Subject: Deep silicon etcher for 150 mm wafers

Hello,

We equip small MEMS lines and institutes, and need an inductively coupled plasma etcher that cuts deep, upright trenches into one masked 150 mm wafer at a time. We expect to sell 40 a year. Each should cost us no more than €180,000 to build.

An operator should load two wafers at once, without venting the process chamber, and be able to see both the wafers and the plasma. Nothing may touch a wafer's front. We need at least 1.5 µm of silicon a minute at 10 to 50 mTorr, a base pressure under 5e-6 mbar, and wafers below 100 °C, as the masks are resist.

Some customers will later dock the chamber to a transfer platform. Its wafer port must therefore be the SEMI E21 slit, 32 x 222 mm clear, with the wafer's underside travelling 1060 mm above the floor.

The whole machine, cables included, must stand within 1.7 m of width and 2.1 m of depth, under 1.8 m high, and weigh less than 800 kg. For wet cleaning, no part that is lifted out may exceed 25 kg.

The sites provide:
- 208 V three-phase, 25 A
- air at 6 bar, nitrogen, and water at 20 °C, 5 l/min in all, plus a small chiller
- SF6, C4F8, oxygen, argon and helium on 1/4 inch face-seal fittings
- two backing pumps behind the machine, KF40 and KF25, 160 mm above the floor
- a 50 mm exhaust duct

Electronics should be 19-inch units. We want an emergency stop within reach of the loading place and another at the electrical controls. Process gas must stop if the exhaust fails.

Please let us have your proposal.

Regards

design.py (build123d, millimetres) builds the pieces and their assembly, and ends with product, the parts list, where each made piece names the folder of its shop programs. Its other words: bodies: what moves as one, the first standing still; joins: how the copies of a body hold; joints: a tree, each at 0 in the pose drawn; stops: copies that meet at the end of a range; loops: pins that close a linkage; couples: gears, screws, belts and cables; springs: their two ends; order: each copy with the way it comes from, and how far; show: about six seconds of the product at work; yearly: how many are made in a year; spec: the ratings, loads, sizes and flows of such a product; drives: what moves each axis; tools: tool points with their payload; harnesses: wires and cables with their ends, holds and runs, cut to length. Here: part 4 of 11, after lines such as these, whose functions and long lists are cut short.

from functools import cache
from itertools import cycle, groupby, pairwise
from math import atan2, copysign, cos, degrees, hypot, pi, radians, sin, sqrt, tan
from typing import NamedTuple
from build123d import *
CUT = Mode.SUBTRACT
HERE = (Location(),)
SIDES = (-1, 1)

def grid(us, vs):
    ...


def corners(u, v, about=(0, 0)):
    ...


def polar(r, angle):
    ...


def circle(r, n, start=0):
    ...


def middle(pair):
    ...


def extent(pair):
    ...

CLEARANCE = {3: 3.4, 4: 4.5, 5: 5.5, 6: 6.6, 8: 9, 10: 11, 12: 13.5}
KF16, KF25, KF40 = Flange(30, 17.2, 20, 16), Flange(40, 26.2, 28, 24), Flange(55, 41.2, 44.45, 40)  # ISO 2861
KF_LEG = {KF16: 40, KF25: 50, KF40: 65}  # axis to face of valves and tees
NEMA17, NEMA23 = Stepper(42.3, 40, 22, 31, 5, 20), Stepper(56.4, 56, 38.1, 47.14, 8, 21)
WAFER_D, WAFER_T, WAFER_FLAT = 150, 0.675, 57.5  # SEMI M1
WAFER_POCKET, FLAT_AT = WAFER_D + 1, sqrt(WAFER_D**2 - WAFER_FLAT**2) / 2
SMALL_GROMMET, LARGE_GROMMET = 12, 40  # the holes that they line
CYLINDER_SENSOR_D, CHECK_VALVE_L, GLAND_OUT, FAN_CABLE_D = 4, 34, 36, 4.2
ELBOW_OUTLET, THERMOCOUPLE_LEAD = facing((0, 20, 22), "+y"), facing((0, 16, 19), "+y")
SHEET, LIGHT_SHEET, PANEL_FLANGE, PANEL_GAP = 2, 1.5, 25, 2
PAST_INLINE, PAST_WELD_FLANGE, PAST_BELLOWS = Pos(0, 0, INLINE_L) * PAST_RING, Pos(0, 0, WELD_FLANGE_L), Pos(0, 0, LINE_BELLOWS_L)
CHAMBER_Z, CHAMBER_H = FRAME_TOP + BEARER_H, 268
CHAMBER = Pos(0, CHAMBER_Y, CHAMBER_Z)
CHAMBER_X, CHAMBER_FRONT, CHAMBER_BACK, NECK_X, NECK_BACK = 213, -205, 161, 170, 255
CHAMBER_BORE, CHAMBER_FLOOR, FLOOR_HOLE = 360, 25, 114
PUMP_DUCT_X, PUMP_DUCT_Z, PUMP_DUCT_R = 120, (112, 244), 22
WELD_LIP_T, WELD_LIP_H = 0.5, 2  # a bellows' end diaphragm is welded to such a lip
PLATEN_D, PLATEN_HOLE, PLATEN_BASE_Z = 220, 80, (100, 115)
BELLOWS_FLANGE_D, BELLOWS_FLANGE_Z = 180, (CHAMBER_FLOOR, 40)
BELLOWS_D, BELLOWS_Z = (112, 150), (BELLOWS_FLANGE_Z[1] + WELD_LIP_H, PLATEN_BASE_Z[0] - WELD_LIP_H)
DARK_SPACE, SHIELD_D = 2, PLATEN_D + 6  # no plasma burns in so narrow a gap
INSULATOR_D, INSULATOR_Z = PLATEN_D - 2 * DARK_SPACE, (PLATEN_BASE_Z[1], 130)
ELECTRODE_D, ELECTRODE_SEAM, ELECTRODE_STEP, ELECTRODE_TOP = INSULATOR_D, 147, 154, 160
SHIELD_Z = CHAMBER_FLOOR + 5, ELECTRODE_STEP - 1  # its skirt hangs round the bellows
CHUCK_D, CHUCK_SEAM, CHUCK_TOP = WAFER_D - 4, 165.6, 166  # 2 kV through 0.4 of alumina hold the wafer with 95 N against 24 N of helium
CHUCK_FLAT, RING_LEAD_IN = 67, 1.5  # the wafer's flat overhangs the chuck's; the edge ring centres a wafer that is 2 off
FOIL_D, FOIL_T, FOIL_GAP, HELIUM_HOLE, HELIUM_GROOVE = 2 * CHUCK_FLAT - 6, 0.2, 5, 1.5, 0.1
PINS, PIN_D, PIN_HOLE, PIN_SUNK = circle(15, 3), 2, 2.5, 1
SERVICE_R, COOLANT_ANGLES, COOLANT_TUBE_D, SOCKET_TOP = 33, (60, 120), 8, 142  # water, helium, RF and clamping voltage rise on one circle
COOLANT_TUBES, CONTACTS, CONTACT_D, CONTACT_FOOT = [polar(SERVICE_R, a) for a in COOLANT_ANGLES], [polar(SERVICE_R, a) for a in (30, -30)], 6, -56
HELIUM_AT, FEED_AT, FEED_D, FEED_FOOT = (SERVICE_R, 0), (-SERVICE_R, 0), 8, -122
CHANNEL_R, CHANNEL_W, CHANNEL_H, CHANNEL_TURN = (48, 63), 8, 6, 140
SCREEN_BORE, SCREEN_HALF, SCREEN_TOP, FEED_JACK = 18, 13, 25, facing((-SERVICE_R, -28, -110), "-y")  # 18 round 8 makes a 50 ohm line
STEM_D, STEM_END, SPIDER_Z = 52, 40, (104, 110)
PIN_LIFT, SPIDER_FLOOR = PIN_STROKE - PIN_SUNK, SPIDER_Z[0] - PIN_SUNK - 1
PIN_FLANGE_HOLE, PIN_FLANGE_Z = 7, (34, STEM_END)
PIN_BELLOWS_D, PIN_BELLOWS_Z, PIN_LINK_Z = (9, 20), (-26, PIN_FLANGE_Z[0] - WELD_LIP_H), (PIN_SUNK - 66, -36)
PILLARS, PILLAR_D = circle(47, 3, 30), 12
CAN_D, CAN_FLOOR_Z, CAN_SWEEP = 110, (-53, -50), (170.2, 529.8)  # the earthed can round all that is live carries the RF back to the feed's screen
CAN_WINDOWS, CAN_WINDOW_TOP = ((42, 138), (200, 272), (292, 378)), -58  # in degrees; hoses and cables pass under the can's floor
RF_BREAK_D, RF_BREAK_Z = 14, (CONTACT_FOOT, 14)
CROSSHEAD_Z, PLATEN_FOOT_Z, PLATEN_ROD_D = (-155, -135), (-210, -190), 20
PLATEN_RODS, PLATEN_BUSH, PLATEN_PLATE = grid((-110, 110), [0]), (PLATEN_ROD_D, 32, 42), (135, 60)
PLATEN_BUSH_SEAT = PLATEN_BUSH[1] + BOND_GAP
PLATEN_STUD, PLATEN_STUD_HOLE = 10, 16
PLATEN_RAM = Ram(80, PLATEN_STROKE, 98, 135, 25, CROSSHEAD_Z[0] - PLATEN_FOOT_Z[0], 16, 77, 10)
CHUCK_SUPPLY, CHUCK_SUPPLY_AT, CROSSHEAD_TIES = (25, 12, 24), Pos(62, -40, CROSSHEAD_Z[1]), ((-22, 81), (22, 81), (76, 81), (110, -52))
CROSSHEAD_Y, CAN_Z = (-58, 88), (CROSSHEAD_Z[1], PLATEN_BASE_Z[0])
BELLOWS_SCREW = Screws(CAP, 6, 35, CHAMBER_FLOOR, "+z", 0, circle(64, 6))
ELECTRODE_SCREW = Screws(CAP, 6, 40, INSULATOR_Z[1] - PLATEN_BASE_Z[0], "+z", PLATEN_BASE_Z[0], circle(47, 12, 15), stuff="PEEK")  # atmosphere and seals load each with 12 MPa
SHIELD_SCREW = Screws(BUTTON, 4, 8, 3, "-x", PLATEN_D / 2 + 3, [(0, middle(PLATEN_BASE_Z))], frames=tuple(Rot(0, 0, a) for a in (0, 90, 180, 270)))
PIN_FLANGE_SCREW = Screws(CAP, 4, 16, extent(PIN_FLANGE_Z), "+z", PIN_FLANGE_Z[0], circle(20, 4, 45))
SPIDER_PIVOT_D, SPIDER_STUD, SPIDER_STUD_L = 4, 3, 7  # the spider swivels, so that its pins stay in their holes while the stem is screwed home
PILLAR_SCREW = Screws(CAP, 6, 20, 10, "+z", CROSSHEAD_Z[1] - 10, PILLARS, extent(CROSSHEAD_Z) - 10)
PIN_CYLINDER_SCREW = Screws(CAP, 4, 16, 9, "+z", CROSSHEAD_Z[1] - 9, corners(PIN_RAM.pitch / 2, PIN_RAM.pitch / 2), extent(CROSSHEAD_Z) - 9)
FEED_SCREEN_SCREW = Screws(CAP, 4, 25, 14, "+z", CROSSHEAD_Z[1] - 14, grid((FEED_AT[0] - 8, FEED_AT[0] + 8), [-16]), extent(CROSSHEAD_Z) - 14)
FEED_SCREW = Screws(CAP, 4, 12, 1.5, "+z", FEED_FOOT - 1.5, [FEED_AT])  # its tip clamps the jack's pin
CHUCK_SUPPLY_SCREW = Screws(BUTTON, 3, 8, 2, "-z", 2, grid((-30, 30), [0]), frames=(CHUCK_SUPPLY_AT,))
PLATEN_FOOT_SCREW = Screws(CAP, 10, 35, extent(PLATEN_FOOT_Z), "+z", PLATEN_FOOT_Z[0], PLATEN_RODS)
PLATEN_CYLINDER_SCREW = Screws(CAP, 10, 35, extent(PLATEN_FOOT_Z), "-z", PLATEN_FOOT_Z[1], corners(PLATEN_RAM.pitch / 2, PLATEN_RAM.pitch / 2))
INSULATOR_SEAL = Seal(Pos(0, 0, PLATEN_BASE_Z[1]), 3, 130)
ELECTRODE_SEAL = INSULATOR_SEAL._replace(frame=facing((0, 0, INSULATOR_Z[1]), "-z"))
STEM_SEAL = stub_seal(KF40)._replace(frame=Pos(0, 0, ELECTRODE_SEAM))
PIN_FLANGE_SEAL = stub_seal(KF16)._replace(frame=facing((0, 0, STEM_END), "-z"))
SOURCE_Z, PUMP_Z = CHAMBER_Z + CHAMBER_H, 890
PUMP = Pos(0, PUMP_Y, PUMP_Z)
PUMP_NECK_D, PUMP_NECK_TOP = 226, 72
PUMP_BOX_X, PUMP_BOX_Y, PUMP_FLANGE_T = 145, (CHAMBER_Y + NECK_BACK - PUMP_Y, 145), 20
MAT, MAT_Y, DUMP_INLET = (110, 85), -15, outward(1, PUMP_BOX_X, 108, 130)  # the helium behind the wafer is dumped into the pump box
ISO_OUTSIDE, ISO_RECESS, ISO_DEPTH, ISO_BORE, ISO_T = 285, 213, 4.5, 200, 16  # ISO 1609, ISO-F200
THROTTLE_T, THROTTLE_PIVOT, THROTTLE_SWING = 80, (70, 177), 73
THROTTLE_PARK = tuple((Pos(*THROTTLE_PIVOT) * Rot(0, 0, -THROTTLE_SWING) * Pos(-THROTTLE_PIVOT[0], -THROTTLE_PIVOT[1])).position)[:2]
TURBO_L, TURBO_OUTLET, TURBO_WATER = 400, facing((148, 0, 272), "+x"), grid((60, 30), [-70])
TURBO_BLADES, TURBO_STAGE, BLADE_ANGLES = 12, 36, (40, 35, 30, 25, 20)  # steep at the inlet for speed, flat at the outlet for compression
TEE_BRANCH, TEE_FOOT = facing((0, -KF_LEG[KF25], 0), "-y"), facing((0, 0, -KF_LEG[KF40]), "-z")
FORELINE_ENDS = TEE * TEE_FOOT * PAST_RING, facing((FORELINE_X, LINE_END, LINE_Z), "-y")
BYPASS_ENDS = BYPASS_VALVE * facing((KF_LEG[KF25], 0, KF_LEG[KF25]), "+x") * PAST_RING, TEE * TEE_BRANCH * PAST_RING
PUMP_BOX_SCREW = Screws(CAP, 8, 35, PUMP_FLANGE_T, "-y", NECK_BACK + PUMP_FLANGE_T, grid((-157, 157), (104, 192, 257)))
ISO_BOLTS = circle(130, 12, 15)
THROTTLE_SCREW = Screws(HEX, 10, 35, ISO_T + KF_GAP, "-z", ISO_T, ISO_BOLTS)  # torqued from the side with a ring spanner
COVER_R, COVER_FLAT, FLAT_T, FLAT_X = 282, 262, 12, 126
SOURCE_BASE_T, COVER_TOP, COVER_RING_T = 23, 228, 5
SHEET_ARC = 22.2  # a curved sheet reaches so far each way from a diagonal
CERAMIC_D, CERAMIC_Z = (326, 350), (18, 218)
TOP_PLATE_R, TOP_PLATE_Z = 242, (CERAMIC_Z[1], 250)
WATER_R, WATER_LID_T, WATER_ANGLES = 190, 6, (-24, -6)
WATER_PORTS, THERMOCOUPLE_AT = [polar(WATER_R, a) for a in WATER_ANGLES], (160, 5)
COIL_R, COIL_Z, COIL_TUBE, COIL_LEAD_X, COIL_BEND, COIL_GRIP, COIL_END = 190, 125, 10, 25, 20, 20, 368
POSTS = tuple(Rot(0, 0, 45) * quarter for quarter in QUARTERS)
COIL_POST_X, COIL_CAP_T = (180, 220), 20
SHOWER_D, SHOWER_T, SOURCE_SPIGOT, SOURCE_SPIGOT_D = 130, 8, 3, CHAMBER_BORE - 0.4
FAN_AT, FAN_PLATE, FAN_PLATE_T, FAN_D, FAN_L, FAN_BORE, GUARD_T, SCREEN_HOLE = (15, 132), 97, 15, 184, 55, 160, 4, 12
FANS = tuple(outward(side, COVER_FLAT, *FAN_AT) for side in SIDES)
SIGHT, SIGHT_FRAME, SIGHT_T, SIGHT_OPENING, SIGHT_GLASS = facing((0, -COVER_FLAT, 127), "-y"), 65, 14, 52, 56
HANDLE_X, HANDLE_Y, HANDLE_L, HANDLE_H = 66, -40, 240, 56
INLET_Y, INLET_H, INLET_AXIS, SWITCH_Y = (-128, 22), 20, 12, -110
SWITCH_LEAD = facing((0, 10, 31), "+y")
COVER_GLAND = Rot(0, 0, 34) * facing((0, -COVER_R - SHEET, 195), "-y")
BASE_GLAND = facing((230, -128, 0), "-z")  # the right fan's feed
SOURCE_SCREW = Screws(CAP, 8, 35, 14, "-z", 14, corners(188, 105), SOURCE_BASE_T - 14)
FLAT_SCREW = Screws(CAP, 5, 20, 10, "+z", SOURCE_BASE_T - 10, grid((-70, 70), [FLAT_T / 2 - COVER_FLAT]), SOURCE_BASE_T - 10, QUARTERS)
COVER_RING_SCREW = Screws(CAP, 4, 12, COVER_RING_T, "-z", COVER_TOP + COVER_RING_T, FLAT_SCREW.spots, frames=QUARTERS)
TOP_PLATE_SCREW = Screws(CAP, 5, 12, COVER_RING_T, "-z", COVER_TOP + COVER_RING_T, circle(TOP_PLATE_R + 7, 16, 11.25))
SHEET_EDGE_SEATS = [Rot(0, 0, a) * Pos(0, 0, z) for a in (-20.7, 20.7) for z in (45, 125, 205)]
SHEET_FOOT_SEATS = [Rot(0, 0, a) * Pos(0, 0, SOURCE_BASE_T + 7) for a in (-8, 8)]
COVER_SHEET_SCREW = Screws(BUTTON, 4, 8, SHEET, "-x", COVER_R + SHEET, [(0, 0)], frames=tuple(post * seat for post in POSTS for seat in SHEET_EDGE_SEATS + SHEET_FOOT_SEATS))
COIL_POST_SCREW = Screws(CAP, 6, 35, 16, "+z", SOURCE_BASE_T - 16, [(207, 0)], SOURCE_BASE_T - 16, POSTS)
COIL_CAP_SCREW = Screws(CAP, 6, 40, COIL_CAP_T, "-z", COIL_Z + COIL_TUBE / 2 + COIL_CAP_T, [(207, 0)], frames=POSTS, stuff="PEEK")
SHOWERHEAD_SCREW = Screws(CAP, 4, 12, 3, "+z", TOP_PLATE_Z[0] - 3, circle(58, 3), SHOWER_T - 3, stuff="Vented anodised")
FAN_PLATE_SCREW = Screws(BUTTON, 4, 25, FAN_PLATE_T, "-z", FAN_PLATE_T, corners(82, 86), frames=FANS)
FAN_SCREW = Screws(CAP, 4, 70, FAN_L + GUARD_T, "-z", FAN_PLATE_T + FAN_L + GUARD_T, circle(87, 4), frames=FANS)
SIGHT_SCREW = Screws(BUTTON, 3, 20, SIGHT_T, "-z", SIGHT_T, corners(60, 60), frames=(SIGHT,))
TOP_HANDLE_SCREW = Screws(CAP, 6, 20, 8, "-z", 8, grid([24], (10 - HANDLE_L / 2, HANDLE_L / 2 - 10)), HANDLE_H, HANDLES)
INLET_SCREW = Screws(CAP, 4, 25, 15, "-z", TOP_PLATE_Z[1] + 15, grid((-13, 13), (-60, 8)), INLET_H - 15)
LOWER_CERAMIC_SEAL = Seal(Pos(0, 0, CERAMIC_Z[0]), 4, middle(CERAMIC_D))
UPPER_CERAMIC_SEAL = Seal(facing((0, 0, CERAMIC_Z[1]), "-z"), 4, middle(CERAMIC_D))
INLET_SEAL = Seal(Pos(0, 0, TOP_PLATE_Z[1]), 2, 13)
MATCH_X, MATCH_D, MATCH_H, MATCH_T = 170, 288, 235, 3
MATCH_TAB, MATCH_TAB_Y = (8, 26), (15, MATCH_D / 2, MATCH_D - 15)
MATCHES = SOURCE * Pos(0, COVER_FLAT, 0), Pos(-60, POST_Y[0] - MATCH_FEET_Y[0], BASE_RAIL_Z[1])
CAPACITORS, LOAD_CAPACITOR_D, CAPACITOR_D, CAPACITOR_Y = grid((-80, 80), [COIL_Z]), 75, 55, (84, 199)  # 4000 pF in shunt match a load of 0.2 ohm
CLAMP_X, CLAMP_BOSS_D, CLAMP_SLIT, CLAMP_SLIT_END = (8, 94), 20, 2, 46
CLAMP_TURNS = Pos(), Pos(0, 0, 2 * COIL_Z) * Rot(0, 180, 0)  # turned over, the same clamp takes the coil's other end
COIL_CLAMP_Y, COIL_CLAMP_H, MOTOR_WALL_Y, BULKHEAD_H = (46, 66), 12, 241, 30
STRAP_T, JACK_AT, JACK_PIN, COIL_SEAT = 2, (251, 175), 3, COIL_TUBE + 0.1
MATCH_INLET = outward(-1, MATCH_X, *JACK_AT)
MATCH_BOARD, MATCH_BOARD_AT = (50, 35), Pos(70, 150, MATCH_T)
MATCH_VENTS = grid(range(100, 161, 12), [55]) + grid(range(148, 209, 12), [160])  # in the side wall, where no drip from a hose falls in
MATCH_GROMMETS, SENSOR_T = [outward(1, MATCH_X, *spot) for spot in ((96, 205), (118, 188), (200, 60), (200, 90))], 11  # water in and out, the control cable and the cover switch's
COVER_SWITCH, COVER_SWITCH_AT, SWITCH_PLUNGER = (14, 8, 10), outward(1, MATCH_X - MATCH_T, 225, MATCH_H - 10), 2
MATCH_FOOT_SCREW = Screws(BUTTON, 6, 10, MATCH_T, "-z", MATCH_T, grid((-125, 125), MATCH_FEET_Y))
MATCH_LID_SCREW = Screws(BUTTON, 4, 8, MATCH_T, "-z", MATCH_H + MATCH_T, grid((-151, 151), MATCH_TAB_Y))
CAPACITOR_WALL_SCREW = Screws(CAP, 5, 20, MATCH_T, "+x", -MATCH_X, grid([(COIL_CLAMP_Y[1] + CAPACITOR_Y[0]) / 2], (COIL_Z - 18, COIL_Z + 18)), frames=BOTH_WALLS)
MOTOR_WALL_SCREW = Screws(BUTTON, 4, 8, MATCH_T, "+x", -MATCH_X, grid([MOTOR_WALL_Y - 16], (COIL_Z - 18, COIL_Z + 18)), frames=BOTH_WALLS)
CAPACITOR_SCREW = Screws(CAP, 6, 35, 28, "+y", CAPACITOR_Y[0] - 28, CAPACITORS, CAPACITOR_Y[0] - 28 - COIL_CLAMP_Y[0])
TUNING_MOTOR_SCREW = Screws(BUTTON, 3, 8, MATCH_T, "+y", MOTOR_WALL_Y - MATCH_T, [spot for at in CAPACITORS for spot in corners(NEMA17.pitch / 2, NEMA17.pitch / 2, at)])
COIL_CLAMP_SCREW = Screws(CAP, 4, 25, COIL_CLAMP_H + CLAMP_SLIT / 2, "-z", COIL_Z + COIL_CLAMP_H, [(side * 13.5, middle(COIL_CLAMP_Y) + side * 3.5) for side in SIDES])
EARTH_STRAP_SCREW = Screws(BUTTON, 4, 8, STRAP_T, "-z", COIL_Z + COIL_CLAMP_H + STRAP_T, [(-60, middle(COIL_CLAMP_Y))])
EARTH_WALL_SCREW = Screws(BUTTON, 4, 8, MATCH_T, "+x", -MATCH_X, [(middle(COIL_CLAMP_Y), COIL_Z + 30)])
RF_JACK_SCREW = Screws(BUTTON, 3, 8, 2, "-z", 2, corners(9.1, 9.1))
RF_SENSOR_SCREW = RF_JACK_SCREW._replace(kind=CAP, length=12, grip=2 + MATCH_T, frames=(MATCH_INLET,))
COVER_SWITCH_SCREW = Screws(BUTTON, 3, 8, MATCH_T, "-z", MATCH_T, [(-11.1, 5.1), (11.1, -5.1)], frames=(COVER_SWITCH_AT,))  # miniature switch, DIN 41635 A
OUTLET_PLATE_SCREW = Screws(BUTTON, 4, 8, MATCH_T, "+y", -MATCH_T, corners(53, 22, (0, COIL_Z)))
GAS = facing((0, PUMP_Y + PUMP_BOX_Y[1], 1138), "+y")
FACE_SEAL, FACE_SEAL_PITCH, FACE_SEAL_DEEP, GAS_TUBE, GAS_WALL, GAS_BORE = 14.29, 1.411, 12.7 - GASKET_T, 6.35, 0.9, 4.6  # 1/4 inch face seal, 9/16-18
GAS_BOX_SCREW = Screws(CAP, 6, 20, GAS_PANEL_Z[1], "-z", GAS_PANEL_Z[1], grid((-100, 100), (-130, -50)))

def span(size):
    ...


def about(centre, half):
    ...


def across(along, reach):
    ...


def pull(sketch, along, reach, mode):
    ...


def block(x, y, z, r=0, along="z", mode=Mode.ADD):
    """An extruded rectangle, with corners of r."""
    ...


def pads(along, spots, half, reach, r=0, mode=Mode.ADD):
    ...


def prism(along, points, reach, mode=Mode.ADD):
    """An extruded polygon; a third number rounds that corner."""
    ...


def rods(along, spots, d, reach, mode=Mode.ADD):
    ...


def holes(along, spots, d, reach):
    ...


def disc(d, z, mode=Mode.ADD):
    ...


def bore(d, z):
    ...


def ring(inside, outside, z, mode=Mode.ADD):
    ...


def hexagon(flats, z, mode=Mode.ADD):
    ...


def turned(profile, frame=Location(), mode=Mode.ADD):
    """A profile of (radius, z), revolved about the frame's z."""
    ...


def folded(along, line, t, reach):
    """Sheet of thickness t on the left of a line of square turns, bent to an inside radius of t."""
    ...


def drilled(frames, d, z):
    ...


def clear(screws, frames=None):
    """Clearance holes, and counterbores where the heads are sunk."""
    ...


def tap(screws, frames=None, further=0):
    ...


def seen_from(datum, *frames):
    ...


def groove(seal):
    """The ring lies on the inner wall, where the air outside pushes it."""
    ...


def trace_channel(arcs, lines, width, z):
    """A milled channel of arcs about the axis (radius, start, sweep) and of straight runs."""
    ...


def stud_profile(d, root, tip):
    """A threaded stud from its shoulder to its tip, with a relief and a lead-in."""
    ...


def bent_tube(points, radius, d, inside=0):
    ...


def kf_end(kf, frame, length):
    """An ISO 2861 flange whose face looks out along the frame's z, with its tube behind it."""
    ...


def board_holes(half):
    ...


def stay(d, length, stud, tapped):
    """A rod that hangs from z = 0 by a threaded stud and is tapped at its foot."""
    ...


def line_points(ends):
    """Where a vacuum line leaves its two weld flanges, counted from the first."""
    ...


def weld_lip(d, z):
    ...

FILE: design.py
def make_bellows_flange():
    with BuildPart() as flange:
        ring(FLOOR_HOLE, BELLOWS_FLANGE_D, BELLOWS_FLANGE_Z)
        weld_lip(BELLOWS_D[1], (BELLOWS_FLANGE_Z[1], BELLOWS_Z[0]))
        tap(BELLOWS_SCREW)
    return flange.part


def make_platen_bellows():
    with BuildPart() as bellows:
        ring(*BELLOWS_D, (0, extent(BELLOWS_Z)))  # the room that the stack of BELLOWS_FOLDS welded diaphragm pairs fills
    return bellows.part


def make_platen_base():
    with BuildPart() as base:
        ring(PLATEN_HOLE, PLATEN_D - 0.1, PLATEN_BASE_Z)
        weld_lip(BELLOWS_D[1], (BELLOWS_Z[1], PLATEN_BASE_Z[0]))
        groove(INSULATOR_SEAL)
        clear(ELECTRODE_SCREW)
        holes("z", PILLARS, 6, (PLATEN_BASE_Z[0], PLATEN_BASE_Z[0] + 11))
        tap(SHIELD_SCREW)
    return base.part


def make_platen_insulator():
    with BuildPart() as insulator:
        ring(PLATEN_HOLE, INSULATOR_D, (0, extent(INSULATOR_Z)))
        holes("z", ELECTRODE_SCREW.spots, 8, (0, extent(INSULATOR_Z)))
    return insulator.part


def make_platen_shield():
    with BuildPart() as shield:
        ring(PLATEN_D, SHIELD_D, SHIELD_Z)
        clear(SHIELD_SCREW)
    return shield.part


def make_lower_electrode():
    with BuildPart() as electrode:
        heights = INSULATOR_Z[1], ELECTRODE_SEAM
        ring(STEM_D, ELECTRODE_D, heights)
        holes("z", [*COOLANT_TUBES, HELIUM_AT, FEED_AT], COOLANT_TUBE_D + 0.1, (heights[0], SOCKET_TOP))
        holes("z", [*COOLANT_TUBES, HELIUM_AT, *CONTACTS], CONTACT_D + 0.1, heights)
        groove(ELECTRODE_SEAL)
        tap(ELECTRODE_SCREW)
    return electrode.part

def make_upper_electrode():
    with BuildPart() as electrode:
        disc(ELECTRODE_D, (ELECTRODE_SEAM, ELECTRODE_STEP))
        disc(CHUCK_D, (ELECTRODE_STEP, ELECTRODE_TOP))
        (inner, outer), (inlet, outlet), turn = CHANNEL_R, COOLANT_ANGLES, CHANNEL_TURN
        arcs = (inner, turn, 360 + inlet - turn), (outer, turn, 360 + outlet - turn)  # water runs out by one ring and back by the other
        runs = [(polar(a, angle), polar(b, angle)) for a, b, angle in ((SERVICE_R, inner, inlet), (inner, outer, turn), (outer, SERVICE_R, outlet))]
        trace_channel(arcs, runs, CHANNEL_W, (ELECTRODE_SEAM, ELECTRODE_SEAM + CHANNEL_H))
        holes("z", [*PINS, HELIUM_AT], PIN_HOLE, (ELECTRODE_SEAM, ELECTRODE_TOP))
        holes("z", CONTACTS, CONTACT_D + 0.1, (ELECTRODE_SEAM, ELECTRODE_TOP))
    return electrode.part


def make_coolant_tube():
    with BuildPart() as tube:
        ring(COOLANT_TUBE_D - 2, COOLANT_TUBE_D, (0, SOCKET_TOP))
    return tube.part


def make_feed_rod():
    with BuildPart() as rod:
        disc(FEED_D, (FEED_FOOT, SOCKET_TOP))
        bore(FEED_SCREW.d, (FEED_FOOT, FEED_JACK.position.Z + 5))
        holes("y", [(0, FEED_JACK.position.Z)], 3.1, FEED_D)
    return rod.part


def make_feed_screen():
    with BuildPart() as screen:
        x, (_, front, jack), half, foot = FEED_AT[0], FEED_JACK.position, SCREEN_HALF, CROSSHEAD_Z[1]
        prism("x", [(front, foot), (half, foot), (half, SCREEN_TOP), (-half, SCREEN_TOP), (-half, jack + 15, 8), (front, jack + 15)], about(x, half))
        holes("z", [FEED_AT], SCREEN_BORE, (foot, SCREEN_TOP))
        drilled([FEED_JACK], 14, (front, 0))
        tap(RF_JACK_SCREW, [FEED_JACK])
        tap(FEED_SCREEN_SCREW)
    return screen.part


def can_wall(angles, z, mode=Mode.ADD):
    with BuildSketch(Plane(Rot(0, 0, angles[0]) * Plane.XZ.location)) as section:
        with Locations((CAN_D / 2 - LIGHT_SHEET, z[0])):
            Rectangle(LIGHT_SHEET, extent(z), align=Align.MIN)
    revolve(section.sketch.faces(), Axis.Z, extent(angles), mode=mode)


def make_rf_can():
    with BuildPart() as can:
        can_wall(CAN_SWEEP, CAN_Z)
        for window in CAN_WINDOWS:
            can_wall(window, (CAN_Z[0], CAN_WINDOW_TOP), CUT)
    return can.part


def make_rf_can_floor():
    with BuildPart() as floor:
        thick = 0, extent(CAN_FLOOR_Z)
        disc(CAN_D - 2 * LIGHT_SHEET - 0.2, thick)
        bore(18, thick)  # the pins' insulating link
        holes("z", [*COOLANT_TUBES, HELIUM_AT], RF_BREAK_D + 1, thick)
        holes("z", CONTACTS, CONTACT_D + 2, thick)
        pads("z", [FEED_AT], (SCREEN_HALF + 0.5, SCREEN_HALF + 0.5), thick, 0.5, CUT)
        trace_channel([], [((x, y), (2 * x, 2 * y)) for x, y in PILLARS], PILLAR_D + 0.6, thick)
    return floor.part


def make_rf_break():
    with BuildPart() as union:
        ring(4, RF_BREAK_D, RF_BREAK_Z)
        bore(COOLANT_TUBE_D, (0, RF_BREAK_Z[1]))
        ring(RF_BREAK_D - 2, RF_BREAK_D, (-1, 1), CUT)  # the nut over this neck squeezes the ferrule
    return union.part


def foil(spare, z, mode):
    """Both poles of the clamping electrode."""
    with BuildSketch(across("z", z)) as poles:
        Circle(FOIL_D / 2 + spare)
        Rectangle(CHUCK_D, FOIL_GAP - 2 * spare, mode=CUT)
        fillet(poles.vertices(), 3 + spare)
        with Locations(*PINS):
            Circle(3.5 - spare, mode=CUT)
    pull(poles.sketch, "z", z, mode)


def chuck_plate(thick):
    disc(CHUCK_D, (0, thick))
    block(CHUCK_D, (CHUCK_FLAT, CHUCK_D), (0, thick), mode=CUT)


def make_chuck_base():
    with BuildPart() as base:
        thick = CHUCK_SEAM - ELECTRODE_TOP
        chuck_plate(thick)
        foil(0.5, (thick - FOIL_T, thick), CUT)
        holes("z", PINS + CONTACTS, PIN_HOLE, (0, thick))
        holes("z", [HELIUM_AT], HELIUM_HOLE, (0, thick))
    return base.part


def make_chuck_electrode():
    with BuildPart() as electrode:
        foil(0, (0, FOIL_T), Mode.ADD)
        block(CHUCK_D, (-CHUCK_D, 0), 1, mode=CUT)
    return electrode.part


def make_chuck():
    with BuildPart() as chuck:
        thick = CHUCK_TOP - CHUCK_SEAM
        chuck_plate(thick)  # wafer chuck for 150 mm: the dielectric over the electrode
        holes("z", PINS, PIN_HOLE, (0, thick))
        holes("z", [HELIUM_AT], HELIUM_HOLE, (0, thick))
        with BuildSketch(Plane.XY.offset(thick)):  # helium spreads in these grooves
            rings = CHUCK_FLAT - 6, SERVICE_R
            for r in rings:
                Circle(r + 1)
                Circle(r - 1, mode=CUT)
            with PolarLocations(middle(rings), 4, 45):
                Rectangle(-extent(rings), 2)
        extrude(amount=-HELIUM_GROOVE, mode=CUT)
    return chuck.part


def make_chuck_contact():
    with BuildPart() as contact:
        disc(CONTACT_D, (CONTACT_FOOT, ELECTRODE_TOP))
        disc(2, (CONTACT_FOOT, CHUCK_SEAM - FOIL_T))
    return contact.part


def make_chuck_supply():
    with BuildPart() as supply:
        x, y, high = CHUCK_SUPPLY
        block(x, y, (0, high), 2)
        block(x + 10, y, (0, CHUCK_SUPPLY_SCREW.grip), 2)
        clear(CHUCK_SUPPLY_SCREW, HERE)
    return supply.part


def make_edge_ring():
    with BuildPart() as edge_ring:
        spigot, seat = ELECTRODE_TOP - ELECTRODE_STEP + 0.5, CHUCK_TOP - ELECTRODE_STEP - 0.2
        r, top = WAFER_POCKET / 2, seat + 0.2 + RING_LEAD_IN
        ring(CHUCK_D + 1, SHIELD_D, (0, top))
        ring(CHUCK_D + 0.3, SHIELD_D, (0, spigot))  # centred on the electrode
        block(WAFER_FLAT / 2 + 4, (CHUCK_FLAT + 0.5, r), (spigot, seat))  # covers the electrode under the wafer's flat
        turned([(0, seat), (r, seat), (r, top - RING_LEAD_IN), (r + RING_LEAD_IN, top), (0, top)], mode=CUT)
    return edge_ring.part


def make_platen_stem():
    with BuildPart() as stem:
        ring(8, STEM_D, (STEM_END, ELECTRODE_SEAM))
        bore(40, (SPIDER_FLOOR, ELECTRODE_SEAM))
        groove(STEM_SEAL)
        groove(PIN_FLANGE_SEAL)
        tap(PIN_FLANGE_SCREW)
    return stem.part


def make_pin_flange():
    with BuildPart() as flange:
        ring(PIN_FLANGE_HOLE, STEM_D, PIN_FLANGE_Z)
        weld_lip(PIN_BELLOWS_D[1], (PIN_BELLOWS_Z[1], PIN_FLANGE_Z[0]))
        clear(PIN_FLANGE_SCREW)
    return flange.part


def make_pin_bellows():
    with BuildPart() as bellows:
        ring(*PIN_BELLOWS_D, (0, extent(PIN_BELLOWS_Z)))  # the room that the stack of PIN_BELLOWS_FOLDS welded diaphragm pairs fills
    return bellows.part


def make_lift_rod():
    with BuildPart() as rod:
        head, lip = PIN_BELLOWS_D[1], PIN_BELLOWS_Z[0] - WELD_LIP_T
        disc(head, (PIN_LINK_Z[1], PIN_BELLOWS_Z[0]))
        ring(head - 2 * WELD_LIP_H, head, (lip - WELD_LIP_H, lip), CUT)  # leaves the weld lip
        disc(5.95, (PIN_BELLOWS_Z[0], SPIDER_Z[0]))
        bore(5, (PIN_LINK_Z[1], PIN_LINK_Z[1] + 7.5))
        bore(SPIDER_STUD, (SPIDER_Z[0] - SPIDER_STUD_L - 1, SPIDER_Z[0]))
    return rod.part


def make_pin_spider():
    with BuildPart() as spider:
        disc(38, SPIDER_Z)
        holes("z", PINS, PIN_D, (SPIDER_Z[0] + 1.5, SPIDER_Z[1]))
        bore(SPIDER_PIVOT_D + 0.1, SPIDER_Z)
    return spider.part


def make_spider_screw():
    with BuildPart() as shoulder_screw:
        shoulder = extent(SPIDER_Z) + 0.1
        disc(SPIDER_STUD, (-SPIDER_STUD_L, 0))
        disc(SPIDER_PIVOT_D, (0, shoulder))
        disc(7, (shoulder, shoulder + 3))
        hexagon(2, (shoulder + 1, shoulder + 3), CUT)
    return shoulder_screw.part


def make_lift_pin():
    with BuildPart() as pin:
        disc(PIN_D - 0.05, (0, CHUCK_TOP - SPIDER_Z[0] - 1.5))
    return pin.part


def make_pin_link():
    with BuildPart() as link:
        top = extent(PIN_LINK_Z)
        turned([*stud_profile(5, 0, -8)[::-1], (8, 0), (8, top), *stud_profile(5, top, top + 6)])
    return link.part


def make_platen_pillar():
    with BuildPart() as pillar:
        stay(PILLAR_D, PLATEN_BASE_Z[0] - CROSSHEAD_Z[1], 6, 6)
    return pillar.part


def make_platen_guide_rod():
    with BuildPart() as rod:
        stay(PLATEN_ROD_D - 0.04, -PLATEN_FOOT_Z[1], PLATEN_STUD, PLATEN_FOOT_SCREW.d)
    return rod.part


def make_crosshead():
    with BuildPart() as crosshead:
        block(PLATEN_PLATE[0], CROSSHEAD_Y, CROSSHEAD_Z, 20)
        holes("z", PLATEN_RODS, PLATEN_BUSH_SEAT, CROSSHEAD_Z)
        bore(PLATEN_RAM.rod_thread, CROSSHEAD_Z)
        holes("z", [(x + side * 7, y) for x, y in CROSSHEAD_TIES for side in SIDES], CLEARANCE[6], CROSSHEAD_Z)  # for cable ties
        tap(CHUCK_SUPPLY_SCREW)
        for screws in (PILLAR_SCREW, PIN_CYLINDER_SCREW, FEED_SCREEN_SCREW):
            clear(screws)
    return crosshead.part


def make_platen_lift_base():
    with BuildPart() as base:
        block(*PLATEN_PLATE, PLATEN_FOOT_Z, 20)
        bore(PLATEN_RAM.rod + 5, PLATEN_FOOT_Z)
        clear(PLATEN_FOOT_SCREW)
        clear(PLATEN_CYLINDER_SCREW)
    return base.part


# ======== Pumping ========
def make_pump_box():
    with BuildPart() as box:
        heights, drop = (PUMP_NECK_TOP, SOURCE_Z - PUMP_Z), PUMP_Z - CHAMBER_Z
        disc(ISO_OUTSIDE, (0, ISO_T))
        disc(PUMP_NECK_D, (0, PUMP_NECK_TOP))
        block(PUMP_BOX_X, PUMP_BOX_Y, heights)
        block(NECK_X, (PUMP_BOX_Y[0], PUMP_BOX_Y[0] + PUMP_FLANGE_T), heights)
        block(PUMP_DUCT_X, (PUMP_BOX_Y[0], PUMP_BOX_Y[1] - 25), [z - drop for z in PUMP_DUCT_Z], PUMP_DUCT_R, "y", CUT)
        bore(ISO_BORE, (0, PUMP_NECK_TOP + 40))
        bore(ISO_RECESS, (0, ISO_DEPTH))  # ISO-F200
        drilled([DUMP_INLET], 5, (PUMP_DUCT_X - PUMP_BOX_X, 0))
        drilled([DUMP_INLET], 8, (-8, 0))
        clear(THROTTLE_SCREW)
        clear(PUMP_BOX_SCREW, seen_from(PUMP, CHAMBER))
        tap(MATCH_FOOT_SCREW, seen_from(PUMP, MATCHES[0]))
        tap(GAS_BOX_SCREW, seen_from(PUMP, GAS))
    return box.part


def make_heater_mat():
    with BuildPart() as mat:
        block(*MAT, (0, 5), 8)
    return mat.part


def make_throttle_body():
    with BuildPart() as body:
        for d, at in ((ISO_OUTSIDE, (0, 0)), (244, THROTTLE_PARK), (90, THROTTLE_PIVOT)):
            rods("z", [at], d, (0, THROTTLE_T))
        arm, start = hypot(*THROTTLE_PIVOT), degrees(atan2(-THROTTLE_PIVOT[1], -THROTTLE_PIVOT[0]))
        swing = Pos(*THROTTLE_PIVOT) * Rot(0, 0, start - THROTTLE_SWING)
        for r, high, mode in ((118, THROTTLE_T, Mode.ADD), (109, 20, CUT)):  # the shell, and the room that the gate swings in
            with BuildSketch(Plane(swing * Plane.XZ.location)):
                with Locations((20, THROTTLE_T / 2)):
                    Rectangle(arm + r - 20, high, align=(Align.MIN, Align.CENTER))
            revolve(axis=swing.z_axis, revolution_arc=THROTTLE_SWING, mode=mode)
        room = about(THROTTLE_T / 2, 10)
        holes("z", [(0, 0), THROTTLE_PARK], 222, room)
        with BuildSketch(Plane(swing * Pos(0, 0, room[0]))):
            Circle(26)
            with PolarLocations(50, 2, 0, 2 * THROTTLE_SWING):
                Rectangle(100, 34)
        extrude(amount=extent(room), mode=CUT)
        bore(ISO_BORE, (0, THROTTLE_T))
        for end in ((0, ISO_DEPTH), (THROTTLE_T - ISO_DEPTH, THROTTLE_T)):
            bore(ISO_RECESS, end)
        for end in ((0, 18), (THROTTLE_T - 18, THROTTLE_T)):
            holes("z", ISO_BOLTS, 10, end)
        rods("z", [THROTTLE_PIVOT], 80, (-130, 0))  # geared stepper
        holes("z", [THROTTLE_PIVOT], 20.1, (-100.1, 60.1))
    return body.part


def make_throttle_gate():
    with BuildPart() as gate:
        plate = about(THROTTLE_T / 2, 7)
        rods("z", [THROTTLE_PARK], 214, plate)
        with BuildSketch(Plane.XY.offset(plate[0])):
            SlotCenterPoint([middle(pair) for pair in zip(THROTTLE_PARK, THROTTLE_PIVOT)], THROTTLE_PIVOT, 30)
        extrude(amount=extent(plate))
        rods("z", [THROTTLE_PIVOT], 20, (-100, 60))
    return gate.part


def blade_rows(radii, start, hand):
    seats = [Pos(middle(radii), 0, start + TURBO_STAGE * row) * Rot(hand * angle, 0, 0) for row, angle in enumerate(BLADE_ANGLES)]
    with Locations(*[Rot(0, 0, 360 * k / TURBO_BLADES) * seat for seat in seats for k in range(TURBO_BLADES)]):
        Box(extent(radii), 22, 1.5)


def make_turbo_case():
    with BuildPart() as case:
        waist = TURBO_L / 2
        turned([(105.5, ISO_DEPTH), (ISO_RECESS / 2, ISO_DEPTH), (ISO_RECESS / 2, 0), (ISO_OUTSIDE / 2, 0), (ISO_OUTSIDE / 2, ISO_T), (109.5, ISO_T), (109.5, waist - 10), (120, waist), (120, TURBO_L), (0, TURBO_L), (0, waist), (105.5, waist)])
        blade_rows((45, 107), 20 + TURBO_STAGE / 2, -1)  # stator
        holes("z", ISO_BOLTS, CLEARANCE[10], (0, ISO_T))
        block(94, (-164, -70), (waist + 12, TURBO_L - 4), 6)  # drive electronics
        kf_end(KF40, TURBO_OUTLET, 45)
        drilled([TURBO_OUTLET], KF40.bore, (-90, -3))
        holes("z", [(80, 0)], 30, (waist, TURBO_OUTLET.position.Z))
        holes("z", TURBO_WATER, 8, about(TURBO_L, 14))
        holes("x", [(TURBO_WATER[0][1], TURBO_L - 11)], 6, [x for x, _ in TURBO_WATER])
        bore(30.1, (waist, TURBO_L - 39.9))
        bore(50.2, (TURBO_L - 70.1, TURBO_L - 59.9))
    return case.part


def make_turbo_rotor():
    with BuildPart() as rotor:
        disc(84, (12, TURBO_L / 2 - 1))
        disc(30, (12, TURBO_L - 40))
        disc(50, (TURBO_L - 70, TURBO_L - 60))
        blade_rows((37, 103), 20, 1)
    return rotor.part


def make_foreline_tee():
    with BuildPart() as tee:
        for frame in (TEE_FOOT, Pos(0, 0, KF_LEG[KF40])):
            kf_end(KF40, frame, KF_LEG[KF40])
        kf_end(KF25, TEE_BRANCH, KF_LEG[KF25] - 10)
        bore(KF40.bore, 40)
        drilled([TEE_BRANCH], KF25.bore, (-KF_LEG[KF25], -3))
    return tee.part


def foreline_route():
    end = line_points(FORELINE_ENDS)[1]
    return [(0, 0, 0), (0, 0, end.Z), end - (0, 95, 0), end], 75, KF40.tube, KF40.tube - 4


def make_foreline():
    with BuildPart() as foreline:
        bent_tube(*foreline_route())
    return foreline.part


def bypass_route():
    end = line_points((BYPASS_ENDS[0], BYPASS_ENDS[1] * PAST_BELLOWS))[1]
    return [(0, 0, 0), (end.X, 0, 0), (end.X, 0, end.Z), end], 56, KF25.tube, KF25.bore


def make_bypass_line():
    with BuildPart() as bypass_line:
        bent_tube(*bypass_route())
    return bypass_line.part


# ======== Source ========
def cover_outline(r, z):
    disc(2 * r, z)
    block(COVER_FLAT, COVER_FLAT, z, mode=Mode.INTERSECT)


def make_source_base():
    with BuildPart() as base:
        rim = SOURCE_BASE_T, SOURCE_BASE_T + 14
        cover_outline(COVER_R, (0, rim[1]))
        bore(2 * COVER_R - 20, rim)  # a rim stays behind the curved sheets
        block(FLAT_X + 2, COVER_R, rim, mode=CUT)
        block(COVER_R, FLAT_X + 2, rim, mode=CUT)
        disc(SOURCE_SPIGOT_D, (-SOURCE_SPIGOT, 0))  # centres the source in the chamber
        bore(CERAMIC_D[0], (-SOURCE_SPIGOT, SOURCE_BASE_T))
        bore(CERAMIC_D[1] + 1, (CERAMIC_Z[0], SOURCE_BASE_T))
        groove(LOWER_CERAMIC_SEAL)
        drilled([BASE_GLAND], 9, (-SOURCE_BASE_T, 0))
        drilled([BASE_GLAND], 12, (-8, 0))
        for screws in (SOURCE_SCREW, FLAT_SCREW, COIL_POST_SCREW):
            clear(screws)
        tap(COVER_SHEET_SCREW)
    return base.part


def cover_flat():
    """The flat that looks to -y; the others are turned from it."""
    heights = SOURCE_BASE_T, COVER_TOP
    block(FLAT_X, (-COVER_FLAT, FLAT_T - COVER_FLAT), heights)
    disc(2 * COVER_R, heights, Mode.INTERSECT)
    tap(FLAT_SCREW, HERE)
    tap(COVER_RING_SCREW, HERE)
    tap(COVER_SHEET_SCREW, further=FLAT_T)


def make_front_flat():
    with BuildPart() as flat:
        cover_flat()
        pads("y", [(0, SIGHT.position.Z)], (SIGHT_OPENING - 2, SIGHT_OPENING - 2), COVER_R, 6, CUT)
        tap(SIGHT_SCREW)
    return flat.part


def make_rear_flat():
    with BuildPart() as flat:
        cover_flat()
        block(COIL_LEAD_X + 20, COVER_R, (COIL_Z - 25, COVER_TOP + 20), 10, "y", CUT)  # the coil's leads pass here
    return flat.part


def fan_flat(fan):
    cover_flat()
    screen = [(16 * (k + row % 2 / 2), 14 * row) for k in range(-5, 6) for row in range(-5, 6)]
    drilled([fan * Pos(u, v) for u, v in screen if hypot(u, v) < FAN_BORE / 2 - 7], SCREEN_HOLE, (-FLAT_T, 0))  # air passes and RF stays in
    tap(FAN_PLATE_SCREW, [fan], FLAT_T)


def make_left_flat():
    with BuildPart() as flat:
        fan_flat(Rot(0, 0, 90) * FANS[0])
    return flat.part


def make_right_flat():
    with BuildPart() as flat:
        fan_flat(Rot(0, 0, -90) * FANS[1])
    return flat.part


def curved_sheet():
    with BuildSketch(Plane(Rot(0, 0, -SHEET_ARC) * Plane.XZ.location)) as section:
        with Locations((COVER_R, SOURCE_BASE_T)):
            Rectangle(SHEET, COVER_TOP - SOURCE_BASE_T, align=Align.MIN)
    revolve(section.sketch.faces(), Axis.Z, 2 * SHEET_ARC)
    clear(COVER_SHEET_SCREW, SHEET_EDGE_SEATS + SHEET_FOOT_SEATS)


def make_cover_sheet():
    with BuildPart() as sheet:
        curved_sheet()
    return sheet.part


def make_gland_sheet():
    with BuildPart() as sheet:
        curved_sheet()
        drilled(seen_from(POSTS[3], COVER_GLAND), 12, (-5, 1))
    return sheet.part


def make_cover_gland():
    with BuildPart() as gland:
        turned([(0, -6), (6, -6), (6, 0), (7, 0), (7, GLAND_OUT - 6), (5, GLAND_OUT), (0, GLAND_OUT)])
        hexagon(17, (0, 6))
        bore(8, (-6, GLAND_OUT - 6))
        bore(FAN_CABLE_D, GLAND_OUT)
    return gland.part


def make_cover_ring():
    with BuildPart() as cover_ring:
        heights = COVER_TOP, COVER_TOP + COVER_RING_T
        cover_outline(COVER_R + SHEET, heights)
        bore(2 * TOP_PLATE_R + 1, heights)
        clear(COVER_RING_SCREW)
        clear(TOP_PLATE_SCREW)
    return cover_ring.part


def make_ceramic_cylinder():
    with BuildPart() as cylinder:
        ring(*CERAMIC_D, (0, extent(CERAMIC_Z)))
    return cylinder.part


def make_top_plate():
    with BuildPart() as plate:
        low, top = TOP_PLATE_Z
        turned([(0, low), (TOP_PLATE_R + 15, low), (TOP_PLATE_R + 15, COVER_TOP), (TOP_PLATE_R, COVER_TOP), (TOP_PLATE_R, top - 2), (TOP_PLATE_R - 2, top), (0, top)])
        block(COVER_FLAT - FLAT_T - 0.5, COVER_FLAT - FLAT_T - 0.5, TOP_PLATE_Z, mode=Mode.INTERSECT)
        channel = top - WATER_LID_T - 8, top - WATER_LID_T
        ring(2 * WATER_R - 20, 2 * WATER_R + 20, (channel[1], top), CUT)
        trace_channel([(WATER_R, WATER_ANGLES[1], 360 - extent(WATER_ANGLES))], [], 10, channel)  # water runs once round
        bore(GAS_BORE, TOP_PLATE_Z)
        bore(100, (low, low + 3))  # plenum
        holes("z", [THERMOCOUPLE_AT], 8, (top - 16, top))
        groove(UPPER_CERAMIC_SEAL)
        groove(INLET_SEAL)
        for screws in (TOP_PLATE_SCREW, SHOWERHEAD_SCREW, TOP_HANDLE_SCREW, INLET_SCREW):
            tap(screws)
    return plate.part


def make_water_channel_lid():
    with BuildPart() as water_channel_lid:
        ring(2 * WATER_R - 19.9, 2 * WATER_R + 19.9, (-WATER_LID_T, 0))
        holes("z", WATER_PORTS, 8, WATER_LID_T)
    return water_channel_lid.part


def water_elbow():
    disc(8, (-WATER_LID_T, 0))
    hexagon(15, (0, 8))
    disc(13, (8, 30))
    rods("y", [(0, 22)], 15, (-9, 20))
    bore(5, (-WATER_LID_T, 22))
    holes("y", [(0, 22)], 6, (-3, 20))


def make_water_elbow():
    with BuildPart() as elbow:
        water_elbow()
    return elbow.part


def make_thermocouple():
    with BuildPart() as thermocouple:
        disc(8, (-12, 30))
        hexagon(14, (0, 8))
        hexagon(12, (14, 24))
        turned([(0, -14), (3.5, -14), (3.5, 0), (0, 0)], THERMOCOUPLE_LEAD)
    return thermocouple.part


def make_showerhead():
    with BuildPart() as showerhead:
        disc(SHOWER_D, (-SHOWER_T, 0))
        holes("z", circle(15, 6) + circle(30, 12) + circle(45, 18), 1.5, SHOWER_T)
        clear(SHOWERHEAD_SCREW, [Pos(0, 0, -TOP_PLATE_Z[0])])
    return showerhead.part


def make_top_handle():
    with BuildPart() as handle:
        for side in SIDES:
            prism("y", [(-8, 0), (34, 0), (34, 16, 3), (7, HANDLE_H, 4), (-8, HANDLE_H, 4)], (side * (HANDLE_L / 2 - 20), side * HANDLE_L / 2))
        rods("y", [(0, HANDLE_H - 7)], 12, HANDLE_L / 2 - 10)
        clear(TOP_HANDLE_SCREW, HERE)
    return handle.part


def make_gas_inlet_block():
    with BuildPart() as gas_inlet_block:
        block(19, INLET_Y, (0, INLET_H), 2)
        holes("y", [(0, INLET_AXIS)], GAS_BORE, (SWITCH_Y, INLET_Y[1]))
        bore(4, (0, INLET_AXIS))
        holes("z", [(0, SWITCH_Y)], 10, (INLET_AXIS - 3, INLET_H))
        clear(INLET_SCREW, [Pos(0, 0, -TOP_PLATE_Z[1])])
    return gas_inlet_block.part


def make_pressure_switch():
    with BuildPart() as switch:
        turned([(0, -8), (5, -8), (5, 0), (11, 0), (11, 22), (8, 26), (5, 26), (5, 36), (0, 36)])
        turned([(0, -10), (3.5, -10), (3.5, 0), (0, 0)], SWITCH_LEAD)
    return switch.part


def coil_start():
    """The angle at which the turn begins, and the y at which a lead bends toward it."""
    knee = sqrt((COIL_R + COIL_BEND) ** 2 + COIL_GRIP**2 - (COIL_LEAD_X + COIL_BEND) ** 2)
    return degrees(atan2(knee, COIL_LEAD_X + COIL_BEND) - atan2(COIL_GRIP, COIL_R + COIL_BEND)), knee


def make_coil():
    with BuildPart() as coil:
        angle, knee = coil_start()
        (x, y), (u, v) = polar(COIL_R, angle), polar(COIL_GRIP, angle + 90)
        with BuildLine() as path:
            ThreePointArc((x, y), (0, -COIL_R), (-x, y))
            for side in SIDES:
                Line((side * COIL_LEAD_X, COIL_END), (side * COIL_LEAD_X, knee))
                TangentArc((side * COIL_LEAD_X, knee), (side * (x + u), y + v), tangent=(0, -1))
                Line((side * (x + u), y + v), (side * x, y))
        with BuildSketch(Plane((COIL_LEAD_X, COIL_END, 0), z_dir=(0, -1, 0))):
            Circle(COIL_TUBE / 2)
            Circle(COIL_TUBE / 2 - 1, mode=CUT)
        sweep(path=path.wire())
    return coil.part


def make_coil_post():
    with BuildPart() as post:
        block(COIL_POST_X, 10, (SOURCE_BASE_T, COIL_Z + COIL_TUBE / 2))
        block(about(COIL_R, COIL_TUBE / 2 + 0.4), 10, (COIL_Z - COIL_TUBE / 2, COIL_Z + COIL_TUBE), 4.5, "y", CUT)
        tap(COIL_POST_SCREW, HERE)
        tap(COIL_CAP_SCREW, HERE)
    return post.part


def make_coil_cap():
    with BuildPart() as cap:
        block(COIL_POST_X, 10, (COIL_CAP_SCREW.level - COIL_CAP_T, COIL_CAP_SCREW.level))
        clear(COIL_CAP_SCREW, HERE)
    return cap.part


def make_fan_plate():
    with BuildPart() as plate:
        block(FAN_PLATE, FAN_PLATE, (0, FAN_PLATE_T), 3)
        bore(FAN_BORE, (0, FAN_PLATE_T))
        clear(FAN_PLATE_SCREW, HERE)
        tap(FAN_SCREW, HERE)
    return plate.part


def make_fan_case():
    with BuildPart() as case:
        ring(FAN_BORE, FAN_BORE + 5, (0, FAN_L))
        for z in ((0, 5), (FAN_L - 5, FAN_L)):
            ring(FAN_BORE, FAN_D, z)
        for z in range(20, 48, 6):
            ring(FAN_BORE, FAN_BORE + 9, (z, z + 2))
        block(FAN_BORE / 2 + 1, 4, (0, 4))
        block(4, FAN_BORE / 2 + 1, (0, 4))
        disc(60, (0, 20))
        bore(8.1, (4, 20))
        bore(16.2, (5.9, 14.1))
        holes("z", FAN_SCREW.spots, CLEARANCE[4], (0, FAN_L))
    return case.part


def make_fan_rotor():
    with BuildPart() as rotor:
        turned([(0, 6), (8, 6), (8, 14), (4, 14), (4, 21), (31, 21), (31, FAN_L - 4), (0, FAN_L - 4)])
        with Locations(*[Rot(0, 0, 360 * k / 7) * Pos(50, 0, 36) * Rot(35, 0, 0) for k in range(7)]):
            Box(52, 44, 2)
    return rotor.part


def guard_spokes(mode):
    block(FAN_D / 2 - 8, 1, (1.5, GUARD_T - 0.5), mode=mode)
    block(1, FAN_D / 2 - 8, (1.5, GUARD_T - 0.5), mode=mode)

def make_fan_guard():
    with BuildPart() as guard:
        for d in range(72, 168, 12):
            ring(d - 1.8, d + 1.8, (GUARD_T - 1, GUARD_T + 0.8))
        ring(FAN_D - 19, FAN_D, (0, GUARD_T))
        guard_spokes(Mode.ADD)
        holes("z", FAN_SCREW.spots, CLEARANCE[4], GUARD_T)
    return guard.part


def make_fan_guard_boss():
    with BuildPart() as boss:
        disc(62, (0.5, GUARD_T + 1))
        guard_spokes(CUT)
        holes("z", corners(6, 10), 3, 2 * GUARD_T)
    return boss.part


def make_sight_frame():
    with BuildPart() as frame:
        block(SIGHT_FRAME, SIGHT_FRAME, (0, SIGHT_T), 1.5)
        block(SIGHT_OPENING, SIGHT_OPENING, SIGHT_T, 2, mode=CUT)
        block(SIGHT_GLASS + 0.2, SIGHT_GLASS + 0.2, (0, SIGHT_T - 3), 4, mode=CUT)
        clear(SIGHT_SCREW, HERE)
        holes("z", circle(SIGHT_SCREW.spots[-1][0], 4), 2.5, (SIGHT_T - 3, SIGHT_T))  # a small hole in the middle of each side
    return frame.part


def make_sight_pane():
    with BuildPart() as pane:
        block(SIGHT_GLASS, SIGHT_GLASS, (0, SIGHT_T - 3), 4)
    return pane.part


# ======== Matching units ========
def make_match_box():
    with BuildPart() as box:
        t, x = MATCH_T, MATCH_X
        folded("y", [(-x, MATCH_H), (-x, 0), (x, 0), (x, MATCH_H)], t, (2 * t, MATCH_D - 2 * t))
        folded("x", [(0, MATCH_H), (0, 0), (MATCH_D, 0), (MATCH_D, MATCH_H)], t, x - 2 * t)
        for side in SIDES:  # the side walls close the corners, and carry the lid on tabs
            wall = side * (x - t), side * x
            block(wall, (0, MATCH_D), (8, MATCH_H))
            pads("x", grid(MATCH_TAB_Y, [MATCH_H]), (MATCH_TAB[0] + t, 3 * t), wall, mode=CUT)
            for y in MATCH_TAB_Y:
                folded("y", [(side * x, MATCH_H - 3 * t), (side * x, MATCH_H), (side * (x - MATCH_TAB[1]), MATCH_H)][::side], t, about(y, MATCH_TAB[0]))
        block(COIL_LEAD_X + 20, (0, t), about(COIL_Z, 32), 10, "y", CUT)
        pads("x", MATCH_VENTS, (2, 25), (x - t, x), 1.5, CUT)
        drilled([MATCH_INLET], 14, (-t, 0))
        drilled(MATCH_GROMMETS, SMALL_GROMMET, (-t, 0))
        for screws in (MATCH_FOOT_SCREW, CAPACITOR_WALL_SCREW, MOTOR_WALL_SCREW, EARTH_WALL_SCREW, RF_SENSOR_SCREW, COVER_SWITCH_SCREW):
            clear(screws)
        tap(MATCH_LID_SCREW)
        tap(OUTLET_PLATE_SCREW)
        drilled([MATCH_BOARD_AT * Pos(*spot) for spot in board_holes(MATCH_BOARD)], 3, (-t, 0))
    return box.part


def make_cover_switch():
    with BuildPart() as switch:
        x, y, thick = COVER_SWITCH
        block(x, y, (-thick, 0), 2.5)
        rods("y", [(6, -thick / 2)], 4, (y, y + SWITCH_PLUNGER))  # the plunger, held down by the lid
        tap(COVER_SWITCH_SCREW, HERE)
    return switch.part


def make_match_lid():
    with BuildPart() as lid:
        block(MATCH_X, (0, MATCH_D), (0, MATCH_T), 3)
        clear(MATCH_LID_SCREW, [Pos(0, 0, -MATCH_H)])
    return lid.part


def make_capacitor_wall():
    with BuildPart() as wall:
        block(MATCH_X - MATCH_T, (COIL_CLAMP_Y[1], CAPACITOR_Y[0]), about(COIL_Z, BULKHEAD_H))
        holes("y", grid(span(COIL_LEAD_X), [COIL_Z]), 12, MATCH_D)  # the coil's ends pass to their elbows
        holes("y", CAPACITORS, CLAMP_BOSS_D + 0.5, MATCH_D)
        tap(CAPACITOR_WALL_SCREW)
    return wall.part


def make_motor_wall():
    with BuildPart() as wall:
        x, y = MATCH_X - MATCH_T, MOTOR_WALL_Y
        folded("z", [(x, y - 25), (x, y), (-x, y), (-x, y - 25)], MATCH_T, about(COIL_Z, BULKHEAD_H))
        holes("y", CAPACITORS, NEMA17.pilot + 0.5, MATCH_D)
        clear(TUNING_MOTOR_SCREW)
        tap(MOTOR_WALL_SCREW)
    return wall.part


def make_capacitor_body(d):
    with BuildPart() as body:
        length = extent(CAPACITOR_Y)
        disc(d, (0, length))
        ring(d - 6, d, (22, 62), CUT)  # ceramic
        bore(6, (0, 8))
        holes("z", grid([0], (-18, 18)), 4, (length - 8, length))
        bore(6.1, (length - 30, length))
        bore(12.2, (length - 30.1, length - 19.9))
    return body.part


def make_capacitor_shaft():
    with BuildPart() as shaft:
        length = extent(CAPACITOR_Y)
        disc(6, (length - 30, length + 20))
        disc(12, (length - 30, length - 20))
    return shaft.part


def terminal_block(side, seat):
    """Its boss passes the wall and bears on the capacitor's end, copper on copper."""
    block([side * x for x in CLAMP_X], COIL_CLAMP_Y, about(COIL_Z, COIL_CLAMP_H))
    rods("y", [CAPACITORS[side > 0]], CLAMP_BOSS_D, (COIL_CLAMP_Y[1], CAPACITOR_Y[0]))
    holes("y", [(side * COIL_LEAD_X, COIL_Z)], seat, COIL_CLAMP_Y)
    clear(CAPACITOR_SCREW)


def make_coil_clamp():
    with BuildPart() as coil_clamp:
        terminal_block(-1, COIL_SEAT)
        clear(COIL_CLAMP_SCREW._replace(grip=COIL_CLAMP_H), CLAMP_TURNS)
        tap(COIL_CLAMP_SCREW, CLAMP_TURNS)
        block((-CLAMP_SLIT_END, 0), COIL_CLAMP_Y, about(COIL_Z, CLAMP_SLIT / 2), mode=CUT)
        holes("z", EARTH_STRAP_SCREW.spots, 4, about(COIL_Z, COIL_CLAMP_H))
    return coil_clamp.part
